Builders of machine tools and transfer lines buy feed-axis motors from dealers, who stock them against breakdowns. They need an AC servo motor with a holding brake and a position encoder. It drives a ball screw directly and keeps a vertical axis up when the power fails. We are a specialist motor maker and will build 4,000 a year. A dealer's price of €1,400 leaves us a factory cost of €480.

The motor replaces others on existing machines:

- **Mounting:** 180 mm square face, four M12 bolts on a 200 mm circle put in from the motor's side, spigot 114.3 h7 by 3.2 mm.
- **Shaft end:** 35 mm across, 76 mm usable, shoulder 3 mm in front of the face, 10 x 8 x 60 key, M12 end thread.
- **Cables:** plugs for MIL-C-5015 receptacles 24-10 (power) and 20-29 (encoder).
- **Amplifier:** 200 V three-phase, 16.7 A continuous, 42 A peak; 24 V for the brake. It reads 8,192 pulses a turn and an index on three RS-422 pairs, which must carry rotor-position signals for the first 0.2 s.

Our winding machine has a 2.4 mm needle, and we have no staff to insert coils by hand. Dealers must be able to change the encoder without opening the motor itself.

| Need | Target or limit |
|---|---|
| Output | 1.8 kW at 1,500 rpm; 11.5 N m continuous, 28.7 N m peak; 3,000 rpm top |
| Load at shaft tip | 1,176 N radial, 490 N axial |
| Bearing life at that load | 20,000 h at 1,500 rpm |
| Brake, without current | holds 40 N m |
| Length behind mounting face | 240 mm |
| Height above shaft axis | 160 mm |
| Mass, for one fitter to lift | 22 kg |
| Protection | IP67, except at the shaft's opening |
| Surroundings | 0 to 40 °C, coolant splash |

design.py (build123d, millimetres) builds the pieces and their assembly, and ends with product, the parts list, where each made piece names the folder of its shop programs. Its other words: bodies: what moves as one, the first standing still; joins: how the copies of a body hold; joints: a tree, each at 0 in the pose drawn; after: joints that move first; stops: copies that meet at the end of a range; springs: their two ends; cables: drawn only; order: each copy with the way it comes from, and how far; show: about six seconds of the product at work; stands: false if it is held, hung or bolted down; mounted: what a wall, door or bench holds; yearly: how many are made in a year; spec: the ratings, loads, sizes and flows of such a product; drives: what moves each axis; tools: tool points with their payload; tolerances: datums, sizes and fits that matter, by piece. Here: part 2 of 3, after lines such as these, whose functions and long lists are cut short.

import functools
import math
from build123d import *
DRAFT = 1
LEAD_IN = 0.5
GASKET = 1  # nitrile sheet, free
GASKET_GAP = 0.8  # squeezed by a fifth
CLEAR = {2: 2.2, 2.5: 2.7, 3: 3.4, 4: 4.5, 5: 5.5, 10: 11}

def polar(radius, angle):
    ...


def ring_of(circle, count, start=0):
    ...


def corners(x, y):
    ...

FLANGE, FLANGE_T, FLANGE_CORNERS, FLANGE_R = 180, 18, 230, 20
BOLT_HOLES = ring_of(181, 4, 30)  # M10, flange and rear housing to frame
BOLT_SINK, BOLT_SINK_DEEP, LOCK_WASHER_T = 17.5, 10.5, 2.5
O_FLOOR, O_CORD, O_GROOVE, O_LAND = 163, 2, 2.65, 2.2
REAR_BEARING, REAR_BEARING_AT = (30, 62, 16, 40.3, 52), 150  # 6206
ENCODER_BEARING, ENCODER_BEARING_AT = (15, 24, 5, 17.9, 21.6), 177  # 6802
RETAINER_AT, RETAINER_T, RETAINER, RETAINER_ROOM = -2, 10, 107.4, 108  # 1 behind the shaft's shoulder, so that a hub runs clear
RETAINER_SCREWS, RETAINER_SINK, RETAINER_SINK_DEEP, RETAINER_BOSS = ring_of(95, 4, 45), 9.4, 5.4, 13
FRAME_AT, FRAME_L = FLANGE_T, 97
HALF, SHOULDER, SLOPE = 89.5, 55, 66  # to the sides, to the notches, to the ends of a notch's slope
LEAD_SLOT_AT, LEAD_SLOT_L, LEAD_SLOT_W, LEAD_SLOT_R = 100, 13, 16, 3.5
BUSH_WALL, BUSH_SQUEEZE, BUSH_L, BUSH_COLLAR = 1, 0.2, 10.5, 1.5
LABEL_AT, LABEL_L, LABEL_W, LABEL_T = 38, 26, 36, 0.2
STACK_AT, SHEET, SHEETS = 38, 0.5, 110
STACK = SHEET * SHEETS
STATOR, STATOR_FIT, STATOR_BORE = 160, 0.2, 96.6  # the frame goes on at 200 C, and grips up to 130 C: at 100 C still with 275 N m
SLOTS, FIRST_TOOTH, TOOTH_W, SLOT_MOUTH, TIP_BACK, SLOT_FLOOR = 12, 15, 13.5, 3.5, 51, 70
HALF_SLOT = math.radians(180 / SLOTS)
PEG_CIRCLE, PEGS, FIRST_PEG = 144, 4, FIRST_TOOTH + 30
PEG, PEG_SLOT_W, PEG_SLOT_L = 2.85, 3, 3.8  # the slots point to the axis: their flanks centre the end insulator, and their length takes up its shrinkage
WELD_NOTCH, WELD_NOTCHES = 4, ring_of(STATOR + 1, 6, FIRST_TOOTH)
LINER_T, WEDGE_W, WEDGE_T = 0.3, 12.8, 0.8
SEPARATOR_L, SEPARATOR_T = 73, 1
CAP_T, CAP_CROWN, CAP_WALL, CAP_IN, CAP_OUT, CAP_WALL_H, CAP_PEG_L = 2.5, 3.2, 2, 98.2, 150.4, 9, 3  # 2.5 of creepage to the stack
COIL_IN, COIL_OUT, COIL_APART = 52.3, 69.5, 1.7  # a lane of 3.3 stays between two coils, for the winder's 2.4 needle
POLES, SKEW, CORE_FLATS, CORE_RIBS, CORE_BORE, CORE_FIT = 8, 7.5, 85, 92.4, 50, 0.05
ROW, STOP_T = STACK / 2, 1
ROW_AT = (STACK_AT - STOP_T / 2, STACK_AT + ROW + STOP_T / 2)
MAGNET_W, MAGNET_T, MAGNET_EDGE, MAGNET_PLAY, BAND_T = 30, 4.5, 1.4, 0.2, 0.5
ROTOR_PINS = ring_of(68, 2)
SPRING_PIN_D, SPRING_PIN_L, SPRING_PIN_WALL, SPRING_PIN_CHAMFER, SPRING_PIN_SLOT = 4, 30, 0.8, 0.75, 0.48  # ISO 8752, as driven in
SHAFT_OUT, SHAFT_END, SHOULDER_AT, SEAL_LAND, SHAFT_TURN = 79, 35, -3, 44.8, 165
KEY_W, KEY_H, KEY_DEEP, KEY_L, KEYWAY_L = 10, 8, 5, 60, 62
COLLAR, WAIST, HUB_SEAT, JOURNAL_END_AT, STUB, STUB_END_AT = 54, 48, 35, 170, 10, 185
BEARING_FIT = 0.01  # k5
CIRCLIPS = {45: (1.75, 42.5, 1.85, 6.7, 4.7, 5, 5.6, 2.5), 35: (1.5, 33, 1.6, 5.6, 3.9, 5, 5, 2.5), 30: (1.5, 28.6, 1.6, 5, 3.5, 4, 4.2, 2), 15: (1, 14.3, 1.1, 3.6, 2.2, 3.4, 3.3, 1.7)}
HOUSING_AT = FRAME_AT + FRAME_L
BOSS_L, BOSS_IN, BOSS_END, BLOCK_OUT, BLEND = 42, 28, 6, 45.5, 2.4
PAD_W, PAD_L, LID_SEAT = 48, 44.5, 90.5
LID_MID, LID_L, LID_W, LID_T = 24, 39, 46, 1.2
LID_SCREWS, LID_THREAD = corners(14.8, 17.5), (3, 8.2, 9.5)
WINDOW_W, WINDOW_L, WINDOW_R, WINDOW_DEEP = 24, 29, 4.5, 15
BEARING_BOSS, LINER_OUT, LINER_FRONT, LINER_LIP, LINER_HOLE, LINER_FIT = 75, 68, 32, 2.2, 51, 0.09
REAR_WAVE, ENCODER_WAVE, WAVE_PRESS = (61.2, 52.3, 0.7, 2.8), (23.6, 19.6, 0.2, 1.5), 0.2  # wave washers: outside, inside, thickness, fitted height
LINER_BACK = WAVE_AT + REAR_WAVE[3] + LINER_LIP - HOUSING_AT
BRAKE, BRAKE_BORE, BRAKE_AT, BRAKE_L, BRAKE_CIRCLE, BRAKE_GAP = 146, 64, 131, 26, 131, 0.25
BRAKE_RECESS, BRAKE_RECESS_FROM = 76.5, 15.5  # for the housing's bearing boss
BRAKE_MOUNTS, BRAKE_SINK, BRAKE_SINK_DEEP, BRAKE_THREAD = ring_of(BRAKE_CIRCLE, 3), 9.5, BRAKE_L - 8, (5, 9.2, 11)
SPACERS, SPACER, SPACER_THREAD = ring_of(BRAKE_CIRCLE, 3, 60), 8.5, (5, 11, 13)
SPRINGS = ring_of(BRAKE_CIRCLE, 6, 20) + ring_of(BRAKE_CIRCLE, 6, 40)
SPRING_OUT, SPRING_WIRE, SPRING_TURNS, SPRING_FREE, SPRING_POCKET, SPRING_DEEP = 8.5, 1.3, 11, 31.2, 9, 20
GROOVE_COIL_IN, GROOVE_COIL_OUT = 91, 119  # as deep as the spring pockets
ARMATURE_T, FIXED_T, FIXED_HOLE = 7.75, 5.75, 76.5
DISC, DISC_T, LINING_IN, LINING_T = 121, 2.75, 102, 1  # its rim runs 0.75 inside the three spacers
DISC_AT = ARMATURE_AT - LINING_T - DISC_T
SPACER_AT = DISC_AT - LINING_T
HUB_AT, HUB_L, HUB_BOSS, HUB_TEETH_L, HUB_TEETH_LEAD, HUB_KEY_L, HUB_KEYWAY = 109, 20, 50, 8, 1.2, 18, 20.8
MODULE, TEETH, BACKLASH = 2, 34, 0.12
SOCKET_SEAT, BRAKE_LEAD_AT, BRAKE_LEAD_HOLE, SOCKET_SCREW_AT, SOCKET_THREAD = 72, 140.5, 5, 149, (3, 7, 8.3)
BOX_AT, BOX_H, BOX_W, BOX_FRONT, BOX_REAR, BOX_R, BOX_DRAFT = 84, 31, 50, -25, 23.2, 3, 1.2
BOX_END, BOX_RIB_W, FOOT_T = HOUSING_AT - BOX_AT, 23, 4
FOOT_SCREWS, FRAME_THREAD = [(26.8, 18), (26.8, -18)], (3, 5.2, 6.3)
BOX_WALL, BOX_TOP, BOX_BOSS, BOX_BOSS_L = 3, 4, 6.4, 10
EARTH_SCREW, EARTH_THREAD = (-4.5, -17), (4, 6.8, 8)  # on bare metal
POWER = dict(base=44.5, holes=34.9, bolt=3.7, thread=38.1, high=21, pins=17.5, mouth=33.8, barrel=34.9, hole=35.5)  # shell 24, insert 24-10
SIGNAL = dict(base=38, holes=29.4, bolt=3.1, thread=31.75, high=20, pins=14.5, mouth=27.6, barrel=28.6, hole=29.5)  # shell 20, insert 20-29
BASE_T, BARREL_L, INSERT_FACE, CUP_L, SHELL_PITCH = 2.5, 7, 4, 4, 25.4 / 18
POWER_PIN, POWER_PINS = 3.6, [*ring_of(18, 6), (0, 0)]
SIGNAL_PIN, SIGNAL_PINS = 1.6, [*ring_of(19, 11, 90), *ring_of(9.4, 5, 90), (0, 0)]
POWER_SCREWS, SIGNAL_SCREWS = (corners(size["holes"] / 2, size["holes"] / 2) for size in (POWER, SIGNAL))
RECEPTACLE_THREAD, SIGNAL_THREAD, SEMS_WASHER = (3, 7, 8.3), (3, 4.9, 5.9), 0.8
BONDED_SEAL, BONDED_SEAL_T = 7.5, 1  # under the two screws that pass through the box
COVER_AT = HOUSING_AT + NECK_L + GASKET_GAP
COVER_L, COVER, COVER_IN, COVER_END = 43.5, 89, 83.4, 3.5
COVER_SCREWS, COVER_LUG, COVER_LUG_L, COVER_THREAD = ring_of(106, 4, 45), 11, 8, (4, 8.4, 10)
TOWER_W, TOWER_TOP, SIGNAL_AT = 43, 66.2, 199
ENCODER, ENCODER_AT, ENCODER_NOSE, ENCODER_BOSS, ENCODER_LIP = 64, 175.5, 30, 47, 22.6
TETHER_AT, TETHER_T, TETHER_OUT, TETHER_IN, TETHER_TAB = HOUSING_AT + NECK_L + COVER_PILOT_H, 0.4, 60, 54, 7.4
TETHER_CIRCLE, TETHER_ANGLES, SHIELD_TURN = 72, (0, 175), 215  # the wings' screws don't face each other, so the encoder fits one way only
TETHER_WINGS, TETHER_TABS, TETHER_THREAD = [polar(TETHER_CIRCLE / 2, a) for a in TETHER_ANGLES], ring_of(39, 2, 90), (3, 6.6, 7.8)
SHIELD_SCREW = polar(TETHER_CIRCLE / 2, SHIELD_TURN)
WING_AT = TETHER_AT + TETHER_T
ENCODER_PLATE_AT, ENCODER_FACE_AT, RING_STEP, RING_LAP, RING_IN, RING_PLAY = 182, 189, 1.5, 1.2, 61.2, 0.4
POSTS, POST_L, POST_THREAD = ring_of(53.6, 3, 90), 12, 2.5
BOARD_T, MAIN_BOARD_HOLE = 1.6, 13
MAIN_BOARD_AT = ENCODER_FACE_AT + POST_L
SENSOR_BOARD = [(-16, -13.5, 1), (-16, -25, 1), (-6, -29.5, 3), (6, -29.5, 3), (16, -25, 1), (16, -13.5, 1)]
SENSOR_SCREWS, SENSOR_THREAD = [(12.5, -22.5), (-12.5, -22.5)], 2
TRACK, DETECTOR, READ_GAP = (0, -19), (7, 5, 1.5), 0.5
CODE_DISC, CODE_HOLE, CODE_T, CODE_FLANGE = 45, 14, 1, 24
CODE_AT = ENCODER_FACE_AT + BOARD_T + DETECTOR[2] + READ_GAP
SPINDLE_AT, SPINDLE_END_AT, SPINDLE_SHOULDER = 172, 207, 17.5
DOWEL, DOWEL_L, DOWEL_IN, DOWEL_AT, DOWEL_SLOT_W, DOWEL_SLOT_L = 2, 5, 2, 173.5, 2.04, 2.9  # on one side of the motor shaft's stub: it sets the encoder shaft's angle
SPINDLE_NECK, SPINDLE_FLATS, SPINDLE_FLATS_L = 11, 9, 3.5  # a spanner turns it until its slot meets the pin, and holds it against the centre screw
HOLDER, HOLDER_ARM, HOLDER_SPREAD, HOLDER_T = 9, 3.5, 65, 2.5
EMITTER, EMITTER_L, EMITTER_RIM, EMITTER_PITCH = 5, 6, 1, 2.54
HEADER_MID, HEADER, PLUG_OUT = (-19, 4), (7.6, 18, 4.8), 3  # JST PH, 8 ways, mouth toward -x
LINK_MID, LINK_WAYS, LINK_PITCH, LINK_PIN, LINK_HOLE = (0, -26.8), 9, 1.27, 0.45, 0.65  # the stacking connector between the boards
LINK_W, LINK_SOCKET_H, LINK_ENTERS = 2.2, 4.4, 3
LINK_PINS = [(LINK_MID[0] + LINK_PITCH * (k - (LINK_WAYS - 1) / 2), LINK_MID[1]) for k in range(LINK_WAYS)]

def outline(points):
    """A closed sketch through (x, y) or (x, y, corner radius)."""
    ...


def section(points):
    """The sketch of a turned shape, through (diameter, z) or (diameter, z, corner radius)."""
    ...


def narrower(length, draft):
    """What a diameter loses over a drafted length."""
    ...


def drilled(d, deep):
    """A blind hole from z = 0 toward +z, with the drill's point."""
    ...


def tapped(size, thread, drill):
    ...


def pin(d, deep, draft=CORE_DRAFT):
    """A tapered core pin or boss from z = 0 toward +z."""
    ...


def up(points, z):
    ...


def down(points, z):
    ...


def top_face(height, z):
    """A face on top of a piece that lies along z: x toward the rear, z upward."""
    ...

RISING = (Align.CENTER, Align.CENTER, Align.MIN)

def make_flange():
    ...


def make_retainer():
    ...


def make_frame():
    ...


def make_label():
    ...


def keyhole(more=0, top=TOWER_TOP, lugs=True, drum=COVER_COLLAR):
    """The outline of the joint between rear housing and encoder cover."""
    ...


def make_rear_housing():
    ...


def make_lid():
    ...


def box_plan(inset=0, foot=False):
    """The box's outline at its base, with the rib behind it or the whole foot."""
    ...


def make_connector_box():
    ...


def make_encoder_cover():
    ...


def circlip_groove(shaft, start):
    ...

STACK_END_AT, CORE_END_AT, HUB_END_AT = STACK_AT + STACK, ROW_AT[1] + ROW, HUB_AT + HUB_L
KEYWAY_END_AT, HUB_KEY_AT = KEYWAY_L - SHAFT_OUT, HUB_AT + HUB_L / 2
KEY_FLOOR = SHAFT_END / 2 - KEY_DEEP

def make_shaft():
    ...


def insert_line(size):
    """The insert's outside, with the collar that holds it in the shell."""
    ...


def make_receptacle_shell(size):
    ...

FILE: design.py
def make_receptacle_insert(size, pins, d):
    with BuildPart() as insert:
        revolve(section([(0, -BARREL_L), *insert_line(size), (0, INSERT_FACE)]), Axis.Z)
        with Locations(*pins):
            Hole(d / 2)
    return insert.part


def make_contact(size, d):
    """A pin with its solder cup."""
    tip, cup = size["pins"], -BARREL_L - CUP_L
    with BuildPart() as contact:
        revolve(section([(0, cup), (d + 0.8, cup), (d + 0.8, -BARREL_L), (d, -BARREL_L), (d, INSERT_FACE), (d + 0.8, INSERT_FACE), (d, INSERT_FACE + 1), (d, tip, d * 0.45), (0, tip)]), Axis.Z)
    return contact.part


SOCKET_HEADS = {2.5: (4.5, 2), 3: (5.5, 2.5), 4: (7, 3), 5: (8.5, 4), 10: (16, 8)}  # head, key


def make_socket_screw(size, length):
    """ISO 4762"""
    head, key = SOCKET_HEADS[size]
    tip = min(0.12 * size, 0.6)
    with BuildPart() as screw:
        revolve(section([(0, -length), (size - 2 * tip, -length), (size, tip - length), (size, 0), (head, 0), (head, 0.9 * size), (head - 0.17 * size, size), (0, size)]), Axis.Z)
        with BuildSketch(Plane.XY.offset(size)):
            RegularPolygon(key / 2, 6, major_radius=False)
        extrude(amount=-0.55 * size, mode=Mode.SUBTRACT)
    return screw.part


PAN_HEADS = {2: (4, 1.6), 2.5: (5, 2.1), 3: (5.6, 2.4), 4: (8, 3.1)}  # diameter, height


def make_pan_screw(size, length, washer=0):
    """ISO 7045; washer: the thickness of a captive washer under the head."""
    (head, high), tip = PAN_HEADS[size], 0.12 * size
    seat = [(head + 0.6, 0), (head + 0.6, washer), (head, washer)] if washer else [(head, 0)]
    top = washer + high
    with BuildPart() as screw:
        revolve(section([(0, washer - length), (size - 2 * tip, washer - length), (size, washer + tip - length), (size, 0), *seat, (head, top, 0.55 * high), (0, top)]), Axis.Z)
        with BuildSketch(Plane.XY.offset(top)):
            with PolarLocations(0, 2, 0, 180):
                Rectangle(size, 0.24 * size)
        extrude(amount=-0.55 * high, mode=Mode.SUBTRACT)
    return screw.part


def make_lock_washer():
    """DIN 7980 for M10, pressed flat."""
    with BuildPart() as washer:
        revolve(section([(10.2, 0), (16, 0), (16, LOCK_WASHER_T), (10.2, LOCK_WASHER_T)]), Axis.Z)
        with Locations(Location((8, 0, LOCK_WASHER_T / 2), (30, 0, 0))):
            Box(8, 0.4, 10, mode=Mode.SUBTRACT)
    return washer.part


def make_bonded_seal():
    """A steel ring whose rubber lip grips the M3 shank."""
    with BuildPart() as seal:
        Cylinder(BONDED_SEAL / 2, BONDED_SEAL_T, align=RISING)
        Hole(3 / 2)
    return seal.part


def make_countersunk_screw(size, length):
    """ISO 10642"""
    head = 2.24 * size
    with BuildPart() as screw:
        revolve(section([(0, -length), (size - 1, -length), (size, 0.5 - length), (size, (size - head) / 2), (head, 0), (0, 0)]), Axis.Z)
        with BuildSketch():
            RegularPolygon(0.3 * size, 6, major_radius=False)
        extrude(amount=-0.44 * size, mode=Mode.SUBTRACT)
    return screw.part


# ---------------------------------------------------------------- gaskets

def make_box_gasket():
    with BuildPart() as gasket:
        with BuildSketch():
            add(box_plan(foot=True))
            add(box_plan(BOX_WALL + 0.2), mode=Mode.SUBTRACT)
            with Locations(*[(BOX_END, y) for _, y in FOOT_SCREWS]):
                SlotCenterToCenter(2 * (BOX_END - FOOT_SCREWS[0][0]), CLEAR[3], mode=Mode.SUBTRACT)
        extrude(amount=GASKET)
    return gasket.part


def make_lid_gasket():
    with BuildPart() as gasket:
        with BuildSketch():
            RectangleRounded(LID_L, LID_W, 2)
            RectangleRounded(WINDOW_L, WINDOW_W, WINDOW_R, mode=Mode.SUBTRACT)
            with Locations(*LID_SCREWS):
                Circle(CLEAR[3] / 2, mode=Mode.SUBTRACT)
        extrude(amount=GASKET)
    return gasket.part


def make_cover_gasket():
    with BuildPart() as gasket:
        with BuildSketch():
            add(keyhole())
            Circle(COVER_IN / 2, mode=Mode.SUBTRACT)
            with Locations(*COVER_SCREWS):
                Circle(CLEAR[4] / 2, mode=Mode.SUBTRACT)
        extrude(amount=GASKET)
    return gasket.part


def make_receptacle_gasket(size):
    with BuildPart() as gasket:
        with BuildSketch():
            RectangleRounded(size["base"], size["base"], 4)
            Circle(size["hole"] / 2, mode=Mode.SUBTRACT)
            with Locations(*corners(size["holes"] / 2, size["holes"] / 2)):
                Circle(size["bolt"] / 2, mode=Mode.SUBTRACT)
        extrude(amount=GASKET)
    return gasket.part


def make_lead_bush():
    """It lines the leads' slot in the frame, and hangs on its collar."""
    with BuildPart() as bush:
        with BuildSketch():
            RectangleRounded(LEAD_SLOT_L + 2 * BUSH_SQUEEZE, LEAD_SLOT_W + 2 * BUSH_SQUEEZE, LEAD_SLOT_R + BUSH_SQUEEZE)
        extrude(amount=-BUSH_L)
        with BuildSketch():
            RectangleRounded(LEAD_SLOT_L + 2 * BUSH_COLLAR, LEAD_SLOT_W + 2 * BUSH_SQUEEZE, LEAD_SLOT_R)
        extrude(amount=BUSH_COLLAR)
        chamfer(bush.edges().group_by(Axis.Z)[0], LEAD_IN)
        with BuildSketch():
            RectangleRounded(LEAD_SLOT_L - 2 * BUSH_WALL, LEAD_SLOT_W - 2 * BUSH_WALL, LEAD_SLOT_R - BUSH_WALL)
        extrude(amount=BUSH_L, both=True, mode=Mode.SUBTRACT)
    return bush.part


def make_o_ring():
    with BuildPart() as ring:
        Torus((O_FLOOR + O_CORD) / 2, O_CORD / 2)
    return ring.part


# ---------------------------------------------------------------- stator

def slot(inset=0, mouth=True):
    """A slot about +x, between parallel teeth."""
    sine, cosine = math.sin(HALF_SLOT), math.cos(HALF_SLOT)
    tip, flank, floor = TIP_BACK + inset, TOOTH_W / 2 + inset, SLOT_FLOOR - inset
    half = [(tip, (tip * sine - flank) / cosine), (floor * cosine + flank * sine, floor * sine - flank * cosine, 0.5 - inset)]
    half = [(STATOR_BORE / 2 - 2, SLOT_MOUTH / 2), (TIP_BACK, SLOT_MOUTH / 2)] * mouth + half
    return outline([*half, (floor / cosine, 0), *[(p[0], -p[1], *p[2:]) for p in half[::-1]]])


def peg_slots():
    """For the stacking pins, then the end insulators' pegs."""
    with BuildSketch() as slots:
        with PolarLocations(PEG_CIRCLE / 2, PEGS, FIRST_PEG):
            SlotOverall(PEG_SLOT_L, PEG_SLOT_W)
    return slots.sketch


def make_lamination():
    with BuildPart() as lamination:
        with BuildSketch():
            Circle((STATOR + STATOR_FIT) / 2)
            Circle(STATOR_BORE / 2, mode=Mode.SUBTRACT)
            with PolarLocations(0, SLOTS):
                add(slot(), mode=Mode.SUBTRACT)
            add(peg_slots(), mode=Mode.SUBTRACT)
            with Locations(*WELD_NOTCHES):  # the seams lie below the seat
                Circle(WELD_NOTCH / 2, mode=Mode.SUBTRACT)
        extrude(amount=SHEET)
    return lamination.part


def make_end_insulator():
    """It covers one end of the stack: a bevelled crown on each tooth, and walls that keep the end turns in."""
    wall, lean = CAP_WALL * 2, narrower(CAP_WALL_H, DRAFT)
    with BuildPart() as cap:
        revolve(section([(CAP_IN, 0), (CAP_OUT, 0), (CAP_OUT - lean, CAP_WALL_H), (CAP_OUT - wall, CAP_WALL_H), (CAP_OUT - wall - lean, CAP_T),
                         (CAP_IN + wall + lean, CAP_T), (CAP_IN + wall, CAP_WALL_H), (CAP_IN + lean, CAP_WALL_H)]), Axis.Z)
        with BuildSketch():
            with PolarLocations(0, SLOTS):
                add(slot(mouth=False))
        extrude(amount=CAP_T, mode=Mode.SUBTRACT)
        with BuildSketch(Plane.XY.offset(CAP_WALL_H)):
            with PolarLocations(CAP_IN / 2 + 1, SLOTS):
                Rectangle(6, SLOT_MOUTH + lean)
        extrude(amount=-CAP_WALL_H, taper=DRAFT, mode=Mode.SUBTRACT)
        for k in range(SLOTS):
            crown = Rot(0, 0, FIRST_TOOTH + 360 / SLOTS * k) * Plane.YZ.offset(COIL_IN - 0.3).location
            extrude(crown * outline([(-TOOTH_W / 2 + 0.3, 1), (TOOTH_W / 2 - 0.3, 1), (TOOTH_W / 2 - 0.3, CAP_T), (TOOTH_W / 2 - 1.6, CAP_CROWN), (-TOOTH_W / 2 + 1.6, CAP_CROWN), (-TOOTH_W / 2 + 0.3, CAP_T)]), COIL_OUT - COIL_IN + 0.6)
        with Locations(*down(ring_of(PEG_CIRCLE, PEGS, FIRST_PEG), 0)):
            add(pin(PEG, CAP_PEG_L, 2))
    return cap.part


LINED_L = STACK + 2 * CAP_T


def make_slot_liner():
    """It runs on through both end insulators, and so covers the stack's edges; its lips cover the tooth tips, and the wedge laps over them."""
    with BuildPart() as liner:
        with BuildSketch():
            add(slot(mouth=False))
            add(slot(LINER_T, mouth=False), mode=Mode.SUBTRACT)
            with Locations((TIP_BACK, 0)):
                Rectangle(4 * LINER_T, SLOT_MOUTH, mode=Mode.SUBTRACT)
        extrude(amount=LINED_L)
    return liner.part


def make_slot_wedge():
    with BuildPart() as wedge:
        with BuildSketch():
            RectangleRounded(LINED_L, WEDGE_W, 1)
        extrude(amount=WEDGE_T)
    return wedge.part


SEPARATOR_IN = TIP_BACK + LINER_T + WEDGE_T
SEPARATOR_W = round((SLOT_FLOOR - LINER_T) / math.cos(HALF_SLOT) - 0.2 - SEPARATOR_IN, 1)


def make_phase_separator():
    """It stands on the wedge, in the needle's lane, and parts the two phases of a slot and their end turns."""
    with BuildPart() as separator:
        with BuildSketch():
            RectangleRounded(SEPARATOR_L, SEPARATOR_W, 1)
        extrude(amount=SEPARATOR_T)
    return separator.part


def coil_build(radius):
    """How thick the coil lies on its tooth: it fills its half of the slot up to the needle's lane."""
    return radius * math.tan(HALF_SLOT) - COIL_APART - TOOTH_W / 2 - LINER_T


def make_coil():
    """90 turns of 0.95 mm wire round the tooth on +x: 64 mm2 of copper in 130."""
    wide, long = TOOTH_W + 2 * LINER_T, STACK + 2 * CAP_CROWN
    with BuildPart() as coil:
        for radius in (COIL_IN, COIL_OUT):
            with BuildSketch(Plane.YZ.offset(radius)):
                RectangleRounded(wide + 2 * coil_build(radius), long + 2 * coil_build(radius), 0.7 + coil_build(radius))
        loft()
        with BuildSketch(Plane.YZ):
            RectangleRounded(wide, long, CAP_CROWN - CAP_T)
        extrude(amount=STATOR, mode=Mode.SUBTRACT)
    return coil.part


# ---------------------------------------------------------------- rotor

CORE_BORE_LINE = [(CORE_BORE + 1.2, ROW), (CORE_BORE, ROW - 1), (CORE_BORE, 1), (CORE_BORE + 1.2, 0)]
CORE_FLAT_TURN, CORE_EDGE_R = -SKEW / 2, 0.2


def core_outline():
    """A seat for each magnet, between ribs."""
    with BuildSketch() as row:
        Circle(CORE_RIBS / 2)
        with PolarLocations(CORE_FLATS / 2, POLES, CORE_FLAT_TURN):
            Rectangle(2 * MAGNET_T, MAGNET_W + MAGNET_PLAY, align=(Align.MIN, Align.CENTER), mode=Mode.SUBTRACT)
        fillet(row.vertices(), CORE_EDGE_R)
    return row.sketch


def make_rotor_core():
    """It carries one row. Its seats lie half the skew off its pins, and the second core is turned over."""
    with BuildPart() as core:
        extrude(core_outline(), ROW)
        revolve(section([(0, ROW), *CORE_BORE_LINE, (0, 0)]), Axis.Z, mode=Mode.SUBTRACT)
        with Locations(*ROTOR_PINS):
            Hole(SPRING_PIN_D / 2)
    return core.part


def make_magnet_stop():
    """It lies between the cores, and both rows of magnets are pushed against it."""
    with BuildPart() as stop:
        with BuildSketch():
            Circle(CORE_RIBS / 2)
            Circle(CORE_BORE / 2 + 0.15, mode=Mode.SUBTRACT)
            with Locations(*ROTOR_PINS):
                Circle(CLEAR[4] / 2, mode=Mode.SUBTRACT)
        extrude(amount=STOP_T)
    return stop.part


def make_spring_pin_pin():
    with BuildPart() as pin:
        with Locations((0, 0, -SPRING_PIN_L / 2)):
            Cylinder(SPRING_PIN_D / 2, SPRING_PIN_L)
            chamfer(pin.edges().filter_by(GeomType.CIRCLE), SPRING_PIN_CHAMFER, 0.5 * SPRING_PIN_WALL)
            Cylinder(SPRING_PIN_D / 2 - SPRING_PIN_WALL, SPRING_PIN_L, mode=Mode.SUBTRACT)
        with Locations((0, -SPRING_PIN_D / 2, -SPRING_PIN_L / 2)):
            Box(SPRING_PIN_SLOT, SPRING_PIN_D, SPRING_PIN_L, mode=Mode.SUBTRACT)
    return pin.part


def make_magnet():
    """Flat underneath and crowned, on the flat at +x."""
    flat, side = CORE_FLATS / 2, MAGNET_W / 2
    with BuildPart() as magnet:
        with BuildSketch():
            with BuildLine():
                Polyline((flat + MAGNET_EDGE, side), (flat, side), (flat, -side), (flat + MAGNET_EDGE, -side))
                ThreePointArc((flat + MAGNET_EDGE, -side), (flat + MAGNET_T, 0), (flat + MAGNET_EDGE, side))
            make_face()
        extrude(amount=ROW)
    return magnet.part


def band_face(more):
    """What a band that is drawn tight over one row of magnets encloses."""
    edge, crown = Vector(CORE_FLATS / 2 + MAGNET_EDGE + more, MAGNET_W / 2), Vector(CORE_FLATS / 2 + MAGNET_T + more, 0)
    before = Vector(edge.X, -edge.Y)
    with BuildSketch() as face:
        with BuildLine():
            for k in range(POLES):
                turn = 360 / POLES * k
                ThreePointArc(*[p.rotate(Axis.Z, turn) for p in (before, crown, edge)])
                Line(edge.rotate(Axis.Z, turn), before.rotate(Axis.Z, turn + 360 / POLES))
        make_face()
    return face.sketch


def make_magnet_band():
    with BuildPart() as band:
        extrude(band_face(BAND_T) - band_face(0), ROW)
    return band.part


def make_key(length):
    """DIN 6885 A"""
    with BuildPart() as key:
        with BuildSketch():
            SlotOverall(length, KEY_W)
        extrude(amount=KEY_H)
        chamfer(key.faces().sort_by(Axis.Z)[0].edges() + key.faces().sort_by(Axis.Z)[-1].edges(), 0.5)
    return key.part


def make_circlip(shaft):
    thick, floor, _, lug, back, wide, gap, hole = CIRCLIPS[shaft]
    inner, across = floor / 2, (gap + wide) / 2
    with BuildPart() as ring:
        with BuildSketch():
            with Locations((0, 0.2 * back)):
                Circle(inner + 0.8 * back)
            with Locations((-across, -0.6 * inner), (across, -0.6 * inner)):
                Rectangle(wide, inner + lug, align=(Align.CENTER, Align.MAX))
            Circle(inner + lug, mode=Mode.INTERSECT)
            Circle(inner, mode=Mode.SUBTRACT)
            Rectangle(gap, inner + 2 * lug, align=(Align.CENTER, Align.MAX), mode=Mode.SUBTRACT)
            low = math.sqrt((inner + lug - hole) ** 2 - across**2)
            with Locations((-across, -low), (across, -low)):
                Circle(hole / 2, mode=Mode.SUBTRACT)
        extrude(amount=thick)
    return ring.part


def ball_track(size, play=0):
    _, _, wide, land, inside = size
    with BuildPart() as track:
        with Locations((0, 0, wide / 2)):
            Torus((land + inside) / 4, 0.36 * (inside - land) + play)
    return track.part


def make_inner_ring(size):
    bore, outside, wide, land, _ = size
    edge = outside / 85
    with BuildPart() as ring:
        revolve(section([(bore, 0, edge), (land, 0), (land, wide), (bore, wide, edge)]), Axis.Z)
        add(ball_track(size, 0.02), mode=Mode.SUBTRACT)
    return ring.part


def make_outer_ring(size):
    """With the balls, cage and both seals, which lie below its faces."""
    _, outside, wide, land, inside = size
    edge, sunk = outside / 85, 0.3
    with BuildPart() as ring:
        revolve(section([(land + 0.1, sunk), (inside, sunk), (inside, 0), (outside, 0, edge), (outside, wide, edge), (inside, wide), (inside, wide - sunk), (land + 0.1, wide - sunk)]), Axis.Z)
        add(ball_track(size))
    return ring.part


LINER_L, LINER_BORE = LINER_BACK - LINER_FRONT, REAR_BEARING[1] + 0.04  # the press fit closes the bore by 0.02
LINER_OUTSIDE = [(LINER_OUT + LINER_FIT - 1, 0), (LINER_OUT + LINER_FIT, LEAD_IN), (LINER_OUT + LINER_FIT, LINER_L - 1.5), (LINER_OUT + LINER_FIT - 1, LINER_L)]
LINER_INSIDE = [(LINER_BORE + 1.6, 0), (LINER_BORE, 1.5), (LINER_BORE, LINER_L - LINER_LIP), (LINER_HOLE, LINER_L - LINER_LIP), (LINER_HOLE, LINER_L)]


def make_bearing_liner():
    """The steel seat in which the rear bearing slides, with the wave washer's floor."""
    with BuildPart() as liner:
        revolve(section(LINER_OUTSIDE + LINER_INSIDE[::-1]), Axis.Z)
    return liner.part


def make_wave_washer(size):
    outside, inside, thick, high = size
    wave, turns = (high + WAVE_PRESS - thick) / 2, [math.radians(10 * k) for k in range(36)]
    inner, outer = (Edge.make_spline([(d / 2 * math.cos(a), d / 2 * math.sin(a), wave + wave * math.cos(3 * a)) for a in turns], periodic=True) for d in (inside, outside))
    with BuildPart() as washer:
        extrude(Face.make_surface_from_curves(inner, outer), amount=thick, dir=(0, 0, 1))
    return washer.part


# ---------------------------------------------------------------- brake
# Twelve springs of 78 N and two faces of 56 mm mean radius hold 47 N m at the linings' least friction, 0.45; the rating is 43.

BODY_OUTSIDE = [(BRAKE - 1, 0), (BRAKE, LEAD_IN), (BRAKE, BRAKE_L - LEAD_IN), (BRAKE - 1, BRAKE_L)]
BODY_INSIDE = [(BRAKE_BORE + 1, 0), (BRAKE_BORE, LEAD_IN), (BRAKE_BORE, BRAKE_RECESS_FROM), (BRAKE_RECESS, BRAKE_RECESS_FROM), (BRAKE_RECESS, BRAKE_L - LEAD_IN), (BRAKE_RECESS + 1, BRAKE_L)]
LEAD_HOLE_DEEP = SOCKET_SEAT - GROOVE_COIL_OUT / 2 + 1


def make_brake_body():
    top = top_face(SOCKET_SEAT, 0)
    with BuildPart() as body:
        revolve(section(BODY_OUTSIDE + BODY_INSIDE[::-1]), Axis.Z)
        with BuildSketch():
            Circle(GROOVE_COIL_OUT / 2)
            Circle(GROOVE_COIL_IN / 2, mode=Mode.SUBTRACT)
            with Locations(*SPRINGS):
                Circle(SPRING_POCKET / 2)
        extrude(amount=SPRING_DEEP, mode=Mode.SUBTRACT)
        with Locations(*down(BRAKE_MOUNTS, 0)):
            CounterBoreHole(CLEAR[5] / 2, BRAKE_SINK / 2, BRAKE_SINK_DEEP)
        with Locations(*up(SPACERS, 0)):
            add(tapped(*SPACER_THREAD), mode=Mode.SUBTRACT)
        split(bisect_by=top, keep=Keep.BOTTOM)  # the socket's seat
        with Locations(top * down([(BRAKE_LEAD_AT - BRAKE_AT, 0)], 0)[0]):
            add(drilled(BRAKE_LEAD_HOLE, LEAD_HOLE_DEEP), mode=Mode.SUBTRACT)
        with Locations(top * down([(SOCKET_SCREW_AT - BRAKE_AT, 0)], 0)[0]):
            add(tapped(*SOCKET_THREAD), mode=Mode.SUBTRACT)
    return body.part


def make_brake_coil():
    """Potted 1 mm below the pole faces."""
    with BuildPart() as coil:
        with BuildSketch():
            Circle(GROOVE_COIL_OUT / 2 - 0.05)
            Circle(GROOVE_COIL_IN / 2 + 0.05, mode=Mode.SUBTRACT)
        extrude(amount=SPRING_DEEP - 1)
    return coil.part


def brake_plate(hole, notches):
    """A ring with notches, given as (width, angle of the first of three)."""
    with BuildSketch() as plate:
        Circle(BRAKE / 2)
        Circle(hole / 2, mode=Mode.SUBTRACT)
        for wide, start in notches:
            with PolarLocations(BRAKE_CIRCLE / 2 + 10, 3, start):
                SlotCenterToCenter(20, wide, mode=Mode.SUBTRACT)
    return plate.sketch


DRIVER_NOTCH, GUIDE_NOTCH, FIXED_SINK = (10, 0), (SPACER + 0.3, 60), 11.2


def make_armature():
    with BuildPart() as armature:
        extrude(brake_plate(BRAKE_BORE, [DRIVER_NOTCH, GUIDE_NOTCH]), ARMATURE_T)
    return armature.part


def make_fixed_plate():
    with BuildPart() as plate:
        extrude(brake_plate(FIXED_HOLE, [DRIVER_NOTCH]), FIXED_T)
        with Locations(*down(SPACERS, 0)):
            CounterSinkHole(CLEAR[5] / 2, FIXED_SINK / 2, counter_sink_angle=90)
    return plate.part


SPACER_L, SPACER_BORE, SPRING_L = BRAKE_AT - SPACER_AT, 5.3, SPRING_DEEP + BRAKE_GAP
SPACER_OUTSIDE = [(SPACER - 0.6, 0), (SPACER, 0.3), (SPACER, SPACER_L - 0.3), (SPACER - 0.6, SPACER_L)]


def make_brake_spacer():
    with BuildPart() as spacer:
        revolve(section([(SPACER_BORE, 0), *SPACER_OUTSIDE, (SPACER_BORE, SPACER_L)]), Axis.Z)
    return spacer.part


def make_brake_spring():
    with BuildPart() as spring:
        Cylinder(SPRING_OUT / 2, SPRING_L, align=RISING)
        Cylinder(SPRING_OUT / 2 - SPRING_WIRE, SPRING_L, align=RISING, mode=Mode.SUBTRACT)
    return spring.part


def spline(root, tip, thicker):
    """Involute teeth of 20 degrees between two radii, with a tooth on +x."""
    pitch, pressure = MODULE * TEETH / 2, math.radians(20)
    base = pitch * math.cos(pressure)

    def half(radius):
        angle = math.acos(min(base / radius, 1))
        return math.degrees((math.pi * MODULE / 2 + thicker) / (2 * pitch) + math.tan(pressure) - pressure - math.tan(angle) + angle)

    with BuildSketch() as teeth:
        with BuildLine():
            for k in range(TEETH):
                mid, step = 360 / TEETH * k, 360 / TEETH
                for side in (-1, 1):
                    ThreePointArc(*[polar(r, mid + side * half(r)) for r in (root, pitch, tip)])
                ThreePointArc(polar(tip, mid - half(tip)), polar(tip, mid), polar(tip, mid + half(tip)))
                ThreePointArc(polar(root, mid + half(root)), polar(root, mid + step / 2), polar(root, mid + step - half(root)))
        make_face()
    return teeth.sketch


HUB_TIP, DISC_HOLE = MODULE * (TEETH + 2), MODULE * (TEETH - 2)
HUB_TEETH_END = DISC_AT + DISC_T - HUB_AT
HUB_TEETH_FROM, HUB_ROOT = HUB_TEETH_END - HUB_TEETH_L, HUB_TIP - 4.5 * MODULE
HUB_OUTSIDE = [(HUB_BOSS - 1, 0), (HUB_BOSS, LEAD_IN), (HUB_BOSS, HUB_TEETH_FROM), (HUB_TIP, HUB_TEETH_FROM), (HUB_TIP, HUB_TEETH_END - HUB_TEETH_LEAD),
               (HUB_ROOT - 1, HUB_TEETH_END), (HUB_BOSS, HUB_TEETH_END), (HUB_BOSS, HUB_L - LEAD_IN), (HUB_BOSS - 1, HUB_L)]  # the teeth are chamfered to their roots, and centre the disc
HUB_INSIDE = [(HUB_SEAT + 1.6, 0), (HUB_SEAT, 0.8), (HUB_SEAT, HUB_L - 0.3), (HUB_SEAT + 0.6, HUB_L)]


def disc_spline():
    return spline(DISC_HOLE / 2, HUB_TIP / 2 + 0.4, 0)


def make_brake_hub():
    with BuildPart() as hub:
        extrude(spline(HUB_ROOT / 2, HUB_TIP / 2 + 0.2, -BACKLASH), HUB_L)
        revolve(section(HUB_OUTSIDE + HUB_INSIDE[::-1]), Axis.Z, mode=Mode.INTERSECT)
        Box(HUB_KEYWAY, KEY_W, HUB_L, align=(Align.MIN, Align.CENTER, Align.MIN), mode=Mode.SUBTRACT)
    return hub.part


def make_brake_disc():
    with BuildPart() as disc:
        Cylinder(DISC / 2, DISC_T, align=RISING)
        extrude(disc_spline(), DISC_T, mode=Mode.SUBTRACT)
    return disc.part


def make_brake_lining():
    with BuildPart() as lining:
        Cylinder(DISC / 2, LINING_T, align=RISING)
        Cylinder(LINING_IN / 2, LINING_T, align=RISING, mode=Mode.SUBTRACT)
    return lining.part


def make_brake_socket():
    """It stands over the lead hole, with its mouth toward the front."""
    ear = SOCKET_SCREW_AT - BRAKE_LEAD_AT
    with BuildPart() as socket:
        Box(10, 9, 7, align=RISING)
        with BuildSketch():
            SlotCenterPoint((ear / 2, 0), (ear, 0), 6.4)
            with Locations((ear, 0)):
                Circle(CLEAR[3] / 2, mode=Mode.SUBTRACT)
        extrude(amount=2)
        with Locations((-3, 0, 1.5)):
            Box(6, 7.4, 4.6, align=RISING, mode=Mode.SUBTRACT)
    return socket.part


PLUG_GRIP = 0.08  # the friction lock of both plugs, across their width


def make_brake_plug():
    with BuildPart() as plug:
        with Locations((-4.5, 0, 1.5)):
            Box(9, 7.4 + PLUG_GRIP, 4.6, align=RISING)
    return plug.part


# ---------------------------------------------------------------- encoder

ENCODER_OUTSIDE = [(d, at - ENCODER_AT) for d, at in (
    (ENCODER_NOSE - 1, ENCODER_AT), (ENCODER_NOSE, ENCODER_AT + LEAD_IN), (ENCODER_NOSE, WING_AT), (ENCODER_BOSS, WING_AT), (ENCODER_BOSS, ENCODER_PLATE_AT),
    (ENCODER, ENCODER_PLATE_AT), (ENCODER, ENCODER_FACE_AT - RING_STEP), (RING_IN - RING_PLAY, ENCODER_FACE_AT - RING_STEP), (RING_IN - RING_PLAY, ENCODER_FACE_AT - 0.3),
    (RING_IN - RING_PLAY - 0.6, ENCODER_FACE_AT))]
ENCODER_SEAT = ENCODER_BEARING[1] + 0.03  # the outer rings are bonded, under their preload
ENCODER_INSIDE = [(d, at - ENCODER_AT) for d, at in (
    (ENCODER_SEAT + 1, ENCODER_FACE_AT), (ENCODER_SEAT, ENCODER_FACE_AT - LEAD_IN), (ENCODER_SEAT, ENCODER_BEARING_AT),
    (ENCODER_LIP, ENCODER_BEARING_AT), (ENCODER_LIP, ENCODER_AT))]
ENCODER_L = ENCODER_FACE_AT - ENCODER_AT


def make_encoder_housing():
    with BuildPart() as housing:
        revolve(section(ENCODER_OUTSIDE + ENCODER_INSIDE), Axis.Z)
        with Locations(*POSTS):
            Hole(POST_THREAD / 2)
        with Locations(*SENSOR_SCREWS):
            Hole(SENSOR_THREAD / 2)
        with Locations(*up(TETHER_TABS, WING_AT - ENCODER_AT)):
            add(tapped(*TETHER_THREAD), mode=Mode.SUBTRACT)
    return housing.part


ENCODER_WAVE_AT, ENCODER_SPAN = ENCODER_BEARING_AT + ENCODER_BEARING[2], ENCODER_BEARING[2] + ENCODER_WAVE[3]
SPINDLE_SEAT, SPINDLE_SEAT_END_AT = ENCODER_BEARING[0] + BEARING_FIT, ENCODER_WAVE_AT + ENCODER_SPAN

SPINDLE_OUTSIDE = [(d, at - SPINDLE_AT) for d, at in (
    (SPINDLE_SEAT - 0.6, SPINDLE_AT), (SPINDLE_SEAT, SPINDLE_AT + 0.3), (SPINDLE_SEAT, SPINDLE_SEAT_END_AT), (SPINDLE_SHOULDER, SPINDLE_SEAT_END_AT), (SPINDLE_SHOULDER, CODE_AT - 2),
    (CODE_FLANGE, CODE_AT - 2), (CODE_FLANGE, CODE_AT), (CODE_HOLE - 0.1, CODE_AT), (CODE_HOLE - 0.1, CODE_AT + 2), (SPINDLE_NECK, CODE_AT + 3.5),
    (SPINDLE_NECK, SPINDLE_END_AT - LEAD_IN), (SPINDLE_NECK - 1, SPINDLE_END_AT))]
SPINDLE_INSIDE = [(d, at - SPINDLE_AT) for d, at in ((STUB + 0.8, SPINDLE_AT), (STUB, SPINDLE_AT + 0.4), (STUB, STUB_END_AT), (CLEAR[4], STUB_END_AT), (CLEAR[4], SPINDLE_END_AT))]
SPINDLE_GROOVE = ENCODER_BEARING_AT - CIRCLIPS[15][2] - SPINDLE_AT


def make_encoder_shaft():
    with BuildPart() as spindle:
        revolve(section(SPINDLE_OUTSIDE + SPINDLE_INSIDE[::-1]), Axis.Z)
        revolve(section(circlip_groove(15, SPINDLE_GROOVE)), Axis.Z, mode=Mode.SUBTRACT)
        with BuildSketch(top_face(0, 0)):
            SlotOverall(2 * DOWEL_SLOT_L, DOWEL_SLOT_W)  # it runs out at the front, and cuts one wall
        extrude(amount=STUB, mode=Mode.SUBTRACT)
        with BuildSketch(Plane.XY.offset(SPINDLE_END_AT - SPINDLE_AT)):
            with PolarLocations(SPINDLE_FLATS / 2, 2):
                Rectangle(SPINDLE_NECK, SPINDLE_NECK, align=(Align.MIN, Align.CENTER))
        extrude(amount=-SPINDLE_FLATS_L, mode=Mode.SUBTRACT)
    return spindle.part


def make_encoder_pin():
    """Pressed into the motor shaft's stub."""
    with BuildPart() as dowel:
        Cylinder(DOWEL / 2, DOWEL_L, align=RISING)
        chamfer(dowel.edges().filter_by(GeomType.CIRCLE), 0.2)
    return dowel.part


BEARING_SPACER_BORE = ENCODER_BEARING[0] + 0.1


def make_bearing_spacer():
    """It parts the inner rings, while the wave washer presses the outer rings apart."""
    with BuildPart() as spacer:
        Cylinder(SPINDLE_SHOULDER / 2, ENCODER_WAVE[3], align=RISING)
        Hole(BEARING_SPACER_BORE / 2)
    return spacer.part


def spring_plate_window():
    with BuildSketch() as window:
        Circle(TETHER_IN / 2)
        with PolarLocations(TETHER_TABS[0][1] + 10, 2, 90):
            SlotCenterToCenter(20, TETHER_TAB, mode=Mode.SUBTRACT)
    return window.sketch


def make_spring_plate():
    """Stiff in torsion; its slim ring gives along and across the axis. Two wings go to the rear housing, two tabs to the encoder."""

    with BuildPart() as plate:
        with BuildSketch():
            Circle(TETHER_OUT / 2)
            RectangleRounded(TETHER_CIRCLE + TETHER_TAB, 2 * TETHER_WINGS[1][1] + TETHER_TAB, 3)
            add(spring_plate_window(), mode=Mode.SUBTRACT)
            with Locations(*TETHER_WINGS, *TETHER_TABS):
                Circle(CLEAR[3] / 2, mode=Mode.SUBTRACT)
        extrude(amount=TETHER_T)
    return plate.part


RING_L = POST_L + RING_LAP


def make_dust_ring():
    """It hangs from the main board and laps over the housing's step: it shuts the disc's room, and holds the emitter over the track."""
    lean = narrower(RING_L, 0.6)
    with BuildPart() as ring:
        revolve(section([(RING_IN, 0), (ENCODER - lean, 0), (ENCODER, RING_L), (RING_IN - lean, RING_L)]), Axis.Z)
        with BuildSketch(Plane.XY.offset(RING_L)):
            with Locations(TRACK):
                Circle(HOLDER / 2)
                with PolarLocations(0, 2, -90 - HOLDER_SPREAD, 2 * HOLDER_SPREAD, endpoint=True):  # two arms, astride the stacking connector
                    Rectangle(RING_IN / 2, HOLDER_ARM, align=(Align.MIN, Align.CENTER))
            Circle(RING_IN / 2 + 0.5, mode=Mode.INTERSECT)
        extrude(amount=-HOLDER_T, taper=DRAFT)
        with Locations((*TRACK, RING_L)):
            CounterBoreHole(EMITTER / 2 + 0.1, EMITTER / 2 + 0.5, EMITTER_RIM, HOLDER_T)
    return ring.part


def make_code_disc():
    with BuildPart() as disc:
        Cylinder(CODE_DISC / 2, CODE_T, align=RISING)
        Hole(CODE_HOLE / 2)
        chamfer(disc.edges(), 0.2)
    return disc.part


def make_sensor_board():
    with BuildPart() as board:
        extrude(outline(SENSOR_BOARD), BOARD_T)
        with Locations(*SENSOR_SCREWS):
            Hole(CLEAR[2] / 2)
    return board.part


EMITTER_HOLES = [(TRACK[0] + side * EMITTER_PITCH / 2, TRACK[1]) for side in (-1, 1)]


def make_main_board():
    with BuildPart() as board:
        with BuildSketch():
            Circle(ENCODER / 2)
            Circle(MAIN_BOARD_HOLE / 2, mode=Mode.SUBTRACT)  # for the encoder shaft's neck
            with Locations(*POSTS):
                Circle(CLEAR[2.5] / 2, mode=Mode.SUBTRACT)
            with Locations(*EMITTER_HOLES):
                Circle(0.45, mode=Mode.SUBTRACT)
            with Locations(*LINK_PINS):
                Circle(LINK_HOLE / 2, mode=Mode.SUBTRACT)
        extrude(amount=BOARD_T)
    return board.part


def make_detector():
    with BuildPart() as chip:
        Box(*DETECTOR, align=RISING)
    return chip.part


def make_emitter():
    """A point source behind its collimating lens."""
    with BuildPart() as led:
        revolve(section([(0, 0), (EMITTER + 0.8, 0), (EMITTER + 0.8, EMITTER_RIM), (EMITTER, EMITTER_RIM), (EMITTER, EMITTER_L, 2), (0, EMITTER_L)]), Axis.Z)
        with GridLocations(EMITTER_PITCH, 1, 2, 1):
            Box(0.5, 0.5, 4, align=(Align.CENTER, Align.CENTER, Align.MAX))
    return led.part


LINK_L = LINK_WAYS * LINK_PITCH + 0.4


def make_link_socket():
    with BuildPart() as socket:
        with Locations(LINK_MID):
            Box(LINK_L, LINK_W, LINK_SOCKET_H, align=RISING)
        with Locations(*up(LINK_PINS, LINK_SOCKET_H)):
            CounterSinkHole(LINK_PIN / 2, 0.55, LINK_ENTERS + 0.5, 90)
    return socket.part


def make_link_header():
    """It hangs under the main board, whose underside is z = 0."""
    free = POST_L - BOARD_T - LINK_SOCKET_H
    with BuildPart() as header:
        with BuildSketch():
            with Locations(LINK_MID):
                Rectangle(LINK_L, LINK_W)
        extrude(amount=LEAD_IN - free)
        with Locations(*up(LINK_PINS, -free - LINK_ENTERS)):
            Cylinder(LINK_PIN / 2, LINK_ENTERS + free + BOARD_T + 1, align=RISING)
    return header.part


def make_post():
    """A hexagon standoff with its stud toward -z."""
    with BuildPart() as post:
        with BuildSketch():
            RegularPolygon(5 / 2, 6, major_radius=False)
        extrude(amount=POST_L)
        Cylinder(POST_THREAD / 2, 6, align=(Align.CENTER, Align.CENTER, Align.MAX))
        with Locations((0, 0, POST_L)):
            Hole(POST_THREAD / 2, 6)
    return post.part


def make_encoder_socket():
    deep, wide, high = HEADER
    with BuildPart() as socket:
        Box(deep, wide, high, align=RISING)
        with Locations((-1.5, 0, 0.5)):
            Box(deep - 3, wide - 1.2, high - 1, align=RISING, mode=Mode.SUBTRACT)
    return socket.part


def make_encoder_plug():
    deep, wide, high = HEADER
    with BuildPart() as plug:
        with Locations((-1.5 - PLUG_OUT / 2, 0, 0.5)):
            Box(deep - 3 + PLUG_OUT, wide - 1.2 + PLUG_GRIP, high - 1, align=RISING)
    return plug.part


# Bare ring terminals: screw's hole, width and thickness of the tongue, barrel, its bore, and its end from the screw
EARTH_LUG = dict(hole=4.3, wide=8, thick=1.6, barrel=4.2, bore=2.6, end=14)
SHIELD_LUG = dict(hole=3.2, wide=5.5, thick=0.8, barrel=3, bore=1.4, end=10)


def make_lug(size):
    """The wire leaves along +x."""
    neck = size["wide"] / 2 + 1.5
    with BuildPart() as lug:
        with BuildSketch():
            SlotCenterPoint((1.5, 0), (3, 0), size["wide"])
            Circle(size["hole"] / 2, mode=Mode.SUBTRACT)
        extrude(amount=size["thick"])
        with BuildSketch(Plane.YZ.offset(neck)):
            with Locations((0, size["barrel"] / 2)):
                Circle(size["barrel"] / 2)
                Circle(size["bore"] / 2, mode=Mode.SUBTRACT)
        extrude(amount=size["end"] - neck)
    return lug.part


# ---------------------------------------------------------------- places

AXIS_HEIGHT = FLANGE / 2
MOTOR = Plane(origin=(0, 0, AXIS_HEIGHT), x_dir=(0, -1, 0), z_dir=(-1, 0, 0)).location  # the shaft points to +x
ROTOR = MOTOR * Rot(0, 0, SHAFT_TURN)
BOX_BASE = HALF + GASKET_GAP
POWER_BASE, SIGNAL_BASE = BOX_BASE + BOX_H + GASKET_GAP, TOWER_TOP + GASKET_GAP
SQUEEZE = (GASKET - GASKET_GAP) / 2
TOOTH_ANGLES = [FIRST_TOOTH + 360 / SLOTS * k for k in range(SLOTS)]


def behind(depth, turn=0, on=MOTOR):
    return on * Location((0, 0, depth), (0, 0, turn))


def on_top(height, depth, on=MOTOR):
    return on * top_face(height, depth).location


def spread(base, places):
    return [base * place for place in places]


# ---------------------------------------------------------------- leads

def world(x, y, depth):
    return [round(-depth, 2), round(-x, 2), round(y + AXIS_HEIGHT, 2)]


def lead(d, finish, *stations):
    """A lead through (place, direction) pairs, given as x, y and depth."""
    return {"d": d, "finish": finish, "through": [["housing", world(*p), [round(v, 3) for v in Vector(-way[2], -way[0], way[1]).normalized()]] for p, way in stations]}


def round_axis(radius, angle, depth, rise=0, way=1):
    """A station of a lead that runs round the axis."""
    return (*polar(radius, angle), depth), (*polar(way, angle + 90), rise)


def crown(radius):
    """The depth of the rear end turns."""
    return STACK_END_AT + CAP_CROWN + coil_build(radius)


DOWNWARD, UPWARD, REARWARD = (0, -1, 0), (0, 1, 0), (0, 0, 1)
JUMPER, JUMPER_AT, PHASE_LEAD, PHASE_AT, PHASE_APART, BRAKE_LEAD = 2.4, 108.5, 3, 103.8, 5.2, 1.6
PHASES = {"red": (135, 66), "white": (105, 61), "blue": (75, 56)}  # U, V, W: first tooth, radius of the jumpers that join its four starts
STAR = 58.5  # radius of the jumpers that join all twelve ends
CUP_END = -BARREL_L - CUP_L
POWER_LETTERS = dict(zip("ABCDEF", (4, 3, 2, 1, 0, 5)))  # MIL-STD-1651: clockwise from the key, seen on the pins' tips


def jumper(colour, radius, start, end):
    mid = [round_axis(radius, a, JUMPER_AT) for a in range(start + 25, end - 24, 20)] or [round_axis(radius, (start + end) / 2, crown(radius) + JUMPER)]
    return lead(JUMPER, f"{colour} plastic", round_axis(radius, start + 2, crown(radius), 0.5), *mid, round_axis(radius, end - 2, crown(radius), -0.5))


def cup(letter, way=DOWNWARD):
    along, across = POWER_PINS[POWER_LETTERS[letter]]
    return (across, POWER_BASE + CUP_END, BOX_AT + along), way


def phase_lead(colour, letter, x, *rest):
    """It passes under the rear cups, and down through the bush."""
    return lead(PHASE_LEAD, f"{colour} plastic", cup(letter), ((x * 1.5, HALF + 7, BOX_AT + 5), (-x / 12, -0.5, 1)), ((x, HALF - 9, PHASE_AT), DOWNWARD), *rest)


def brake_lead(letter, x):
    high = SOCKET_SEAT + 4.3
    return lead(BRAKE_LEAD, "yellow plastic", cup(letter), ((x, HALF + 8, STACK_END_AT + 1), (0, -1, 0.5)), ((x, HALF - 4, STACK_END_AT + 5), DOWNWARD), ((x, high, PHASE_AT + 2), REARWARD),
                ((x, high, SPACER_AT), REARWARD), ((x * 0.7, high - 0.5, BRAKE_LEAD_AT - 9), REARWARD))


SIGNAL_WIRE, SIGNAL_LOOP, PLUG_AT = 1.1, ENCODER / 2 + 5, MAIN_BOARD_AT + BOARD_T + HEADER[2] / 2
SIGNAL_COLOURS = ("blue", "white", "yellow", "white", "purple", "white", "red", "black")  # by the plug's ways: A, B and index pairs, 5 V, 0 V
SIGNAL_WAYS = (0, 1, 2, 3, 4, 5, 7, 6)  # their pins, counted clockwise from A, which lies beside the key
SHIELD_END = [a + b for a, b in zip(SHIELD_SCREW, polar(SHIELD_LUG["end"], SHIELD_TURN + 90))]


def signal_wire(colour, pin_number, run, *start):
    """Half round the encoder, which is the slack for lifting the cover, and up to the receptacle."""
    along, across = SIGNAL_PINS[(5 - pin_number) % 11]
    return lead(SIGNAL_WIRE, f"{colour} plastic", *start, *[round_axis(SIGNAL_LOOP, a, run) for a in range(290, 381, 30)],
                ((8 + across / 4 + along / 3, 36 + (along - across) / 10, run), (-1, 0.5, 0)), ((across, SIGNAL_BASE + CUP_END, SIGNAL_AT + along), UPWARD))


def plug_wire(way):
    mouth, back = (HEADER_MID[0] - HEADER[0] / 2 - PLUG_OUT, HEADER_MID[1] + 7 - 2 * way, PLUG_AT), 7 - way
    run = PLUG_AT + SIGNAL_WIRE * back
    return signal_wire(SIGNAL_COLOURS[way], SIGNAL_WAYS[way], run, (mouth, (-1, 0, 0)), round_axis(SIGNAL_LOOP + 1, 206 - 3 * back, run), *[round_axis(SIGNAL_LOOP, a, run) for a in (230, 260)])


LEADS = [
    phase_lead("red", "A", -PHASE_APART, ((-10, 67.5, JUMPER_AT), (-0.9, -0.8, 0.3)), round_axis(66, 117, JUMPER_AT, -0.1), round_axis(66, 133, crown(66), -0.4)),
    phase_lead("white", "B", 0, ((-6, 65, crown(65)), (-0.8, -0.85, 0))),
    phase_lead("blue", "C", PHASE_APART, ((8, 67, crown(67)), (0.5, -0.85, -0.1))),
    *[jumper(colour, radius, first + 90 * k, first + 90 * (k + 1)) for colour, (first, radius) in PHASES.items() for k in range(3)],
    *[jumper("black", STAR, tooth, tooth + 360 // SLOTS) for tooth in range(105, 435, 360 // SLOTS)],
    lead(PHASE_LEAD, "green plastic", ((EARTH_SCREW[1] + EARTH_LUG["end"], HALF + EARTH_LUG["barrel"] / 2, BOX_AT + EARTH_SCREW[0]), (1, 0.4, 0)), cup("D", UPWARD)),
    brake_lead("E", PHASE_APART / 2), brake_lead("F", -PHASE_APART / 2),
    *[lead(1.4, "yellow plastic", ((0, GROOVE_COIL_OUT / 2 - 0.1, BRAKE_LEAD_AT + side), UPWARD), ((0, SOCKET_SEAT, BRAKE_LEAD_AT + side), UPWARD)) for side in (-1, 1)],
    *[plug_wire(way) for way in range(8)],
    signal_wire("green", 8, PLUG_AT - SIGNAL_WIRE, ((*SHIELD_END, TETHER_AT + SHIELD_LUG["barrel"] / 2), (*polar(1, SHIELD_TURN + 90), 0)), round_axis(SIGNAL_LOOP, 258, ENCODER_FACE_AT + 3, 1)),
]

if __name__ == "__main__":
    box_top, power, signal, lid = on_top(BOX_BASE, BOX_AT), on_top(POWER_BASE, BOX_AT), on_top(SIGNAL_BASE, SIGNAL_AT), on_top(LID_SEAT + GASKET_GAP, HOUSING_AT + LID_MID)
    brake_socket, header = on_top(SOCKET_SEAT, BRAKE_LEAD_AT), MOTOR * Pos(*HEADER_MID, MAIN_BOARD_AT + BOARD_T)
    lamination, insulator, liner, wedge, separator, coil = make_lamination(), make_end_insulator(), make_slot_liner(), make_slot_wedge(), make_phase_separator(), make_coil()
    magnet, band, lining, spacer, spring, o_ring, post = make_magnet(), make_magnet_band(), make_brake_lining(), make_brake_spacer(), make_brake_spring(), make_o_ring(), make_post()
    small_inner, small_outer, lock_washer, core = make_inner_ring(ENCODER_BEARING), make_outer_ring(ENCODER_BEARING), make_lock_washer(), make_rotor_core()
    power_contact, signal_contact, rotor_pin, bonded_seal = make_contact(POWER, POWER_PIN), make_contact(SIGNAL, SIGNAL_PIN), make_spring_pin_pin(), make_bonded_seal()
    m10x30, m10x65, m5x16, m4x16, m3x6, m5x25 = *(make_socket_screw(*size) for size in ((10, 30), (10, 65), (5, 16), (4, 16), (3, 6))), make_countersunk_screw(5, 25)
    short_sems, sems, m3x40, m2x6, m25x6 = *(make_pan_screw(3, length, SEMS_WASHER) for length in (8, 10)), make_pan_screw(3, 40), make_pan_screw(2, 6), make_pan_screw(2.5, 6)
    assembly = Compound(children=[
        behind(0) * make_flange(),  # Flange-1
        behind(RETAINER_AT) * make_retainer(),  # Bearing retainer-1
        behind(FRAME_AT) * make_frame(),  # Frame-1
        behind(HOUSING_AT) * make_rear_housing(),  # Rear housing-1
        behind(COVER_AT) * make_encoder_cover(),  # Encoder cover-1
        box_top * make_connector_box(),  # Connector box-1
        lid * make_lid(),  # Lid-1
        on_top(HALF, LABEL_AT) * make_label(),  # Label-1
        *[place * m10x30 for place in spread(MOTOR, down(BOLT_HOLES, BOLT_SINK_DEEP))],  # Flange screw
        *[place * m5x16 for place in spread(MOTOR, down(RETAINER_SCREWS, RETAINER_AT + RETAINER_SINK_DEEP))],  # Retainer screw
        *[place * lock_washer for place in spread(MOTOR, up(BOLT_HOLES, HOUSING_AT + BOSS_L))],  # Lock washer
        *[place * m10x65 for place in spread(MOTOR, up(BOLT_HOLES, HOUSING_AT + BOSS_L + LOCK_WASHER_T))],  # Housing screw
        *[place * m4x16 for place in spread(MOTOR, up(COVER_SCREWS, COVER_AT + COVER_LUG_L))],  # Cover screw
        *[place * sems for place in spread(box_top, up(FOOT_SCREWS, FOOT_T))],  # Foot screw
        *[place * sems for place in spread(lid, up(LID_SCREWS, LID_T))],  # Lid screw
        *[place * sems for place in spread(power, up(POWER_SCREWS[::3], BASE_T))],  # Receptacle screw
        *[place * short_sems for place in spread(signal, up(SIGNAL_SCREWS, BASE_T))],  # Pad screw
        *[place * bonded_seal for place in spread(power, up(POWER_SCREWS[1:3], BASE_T))],  # Bonded seal
        *[place * m3x40 for place in spread(power, up(POWER_SCREWS[1:3], BASE_T + BONDED_SEAL_T))],  # Box screw
        power * make_receptacle_shell(POWER),  # Power receptacle-1
        power * make_receptacle_insert(POWER, POWER_PINS, POWER_PIN),  # Power insert-1
        *[place * power_contact for place in spread(power, up(POWER_PINS, 0))],  # Power contact
        signal * make_receptacle_shell(SIGNAL),  # Encoder receptacle-1
        signal * make_receptacle_insert(SIGNAL, SIGNAL_PINS, SIGNAL_PIN),  # Encoder insert-1
        *[place * signal_contact for place in spread(signal, up(SIGNAL_PINS, 0))],  # Encoder contact
        on_top(HALF, BOX_AT) * Location((*EARTH_SCREW, 0), (0, 0, 90)) * make_lug(EARTH_LUG),  # Earth lug-1
        on_top(HALF, BOX_AT) * Pos(*EARTH_SCREW, EARTH_LUG["thick"]) * make_pan_screw(4, 8, SEMS_WASHER),  # Earth screw-1
        on_top(HALF, LEAD_SLOT_AT) * make_lead_bush(),  # Lead bush-1
        on_top(HALF - SQUEEZE, BOX_AT) * make_box_gasket(),  # Box gasket-1
        on_top(LID_SEAT - SQUEEZE, HOUSING_AT + LID_MID) * make_lid_gasket(),  # Lid gasket-1
        behind(COVER_AT - GASKET + SQUEEZE) * make_cover_gasket(),  # Cover gasket-1
        power * Pos(0, 0, SQUEEZE - GASKET) * make_receptacle_gasket(POWER),  # Power gasket-1
        signal * Pos(0, 0, SQUEEZE - GASKET) * make_receptacle_gasket(SIGNAL),  # Encoder gasket-1
        behind(FRAME_AT + O_LAND + O_GROOVE / 2) * o_ring,  # O-ring-1
        behind(HOUSING_AT - O_LAND - O_GROOVE / 2) * o_ring,  # O-ring-2
        *[behind(STACK_AT + SHEET * k) * lamination for k in range(SHEETS)],  # Lamination
        behind(STACK_AT) * Rot(180, 0, 0) * insulator,  # End insulator-1
        behind(STACK_END_AT) * insulator,  # End insulator-2
        *[behind(STACK_AT - CAP_T, angle - FIRST_TOOTH) * liner for angle in TOOTH_ANGLES],  # Slot liner
        *[behind(0, angle - FIRST_TOOTH - 90) * top_face(TIP_BACK + LINER_T, STACK_AT + ROW).location * wedge for angle in TOOTH_ANGLES],  # Slot wedge
        *[behind(0, angle - FIRST_TOOTH) * top_face(-SEPARATOR_T / 2, STACK_AT + ROW).location * Pos(0, SEPARATOR_IN + SEPARATOR_W / 2) * separator for angle in TOOTH_ANGLES],  # Phase separator
        *[behind(STACK_AT + ROW, angle) * coil for angle in TOOTH_ANGLES],  # Stator coil
        ROTOR * make_shaft(),  # Shaft-1
        on_top(KEY_FLOOR, KEYWAY_END_AT - KEY_L / 2, ROTOR) * make_key(KEY_L),  # Output key-1
        behind(ROW_AT[0], SKEW / 2, ROTOR) * core,  # Rotor core-1
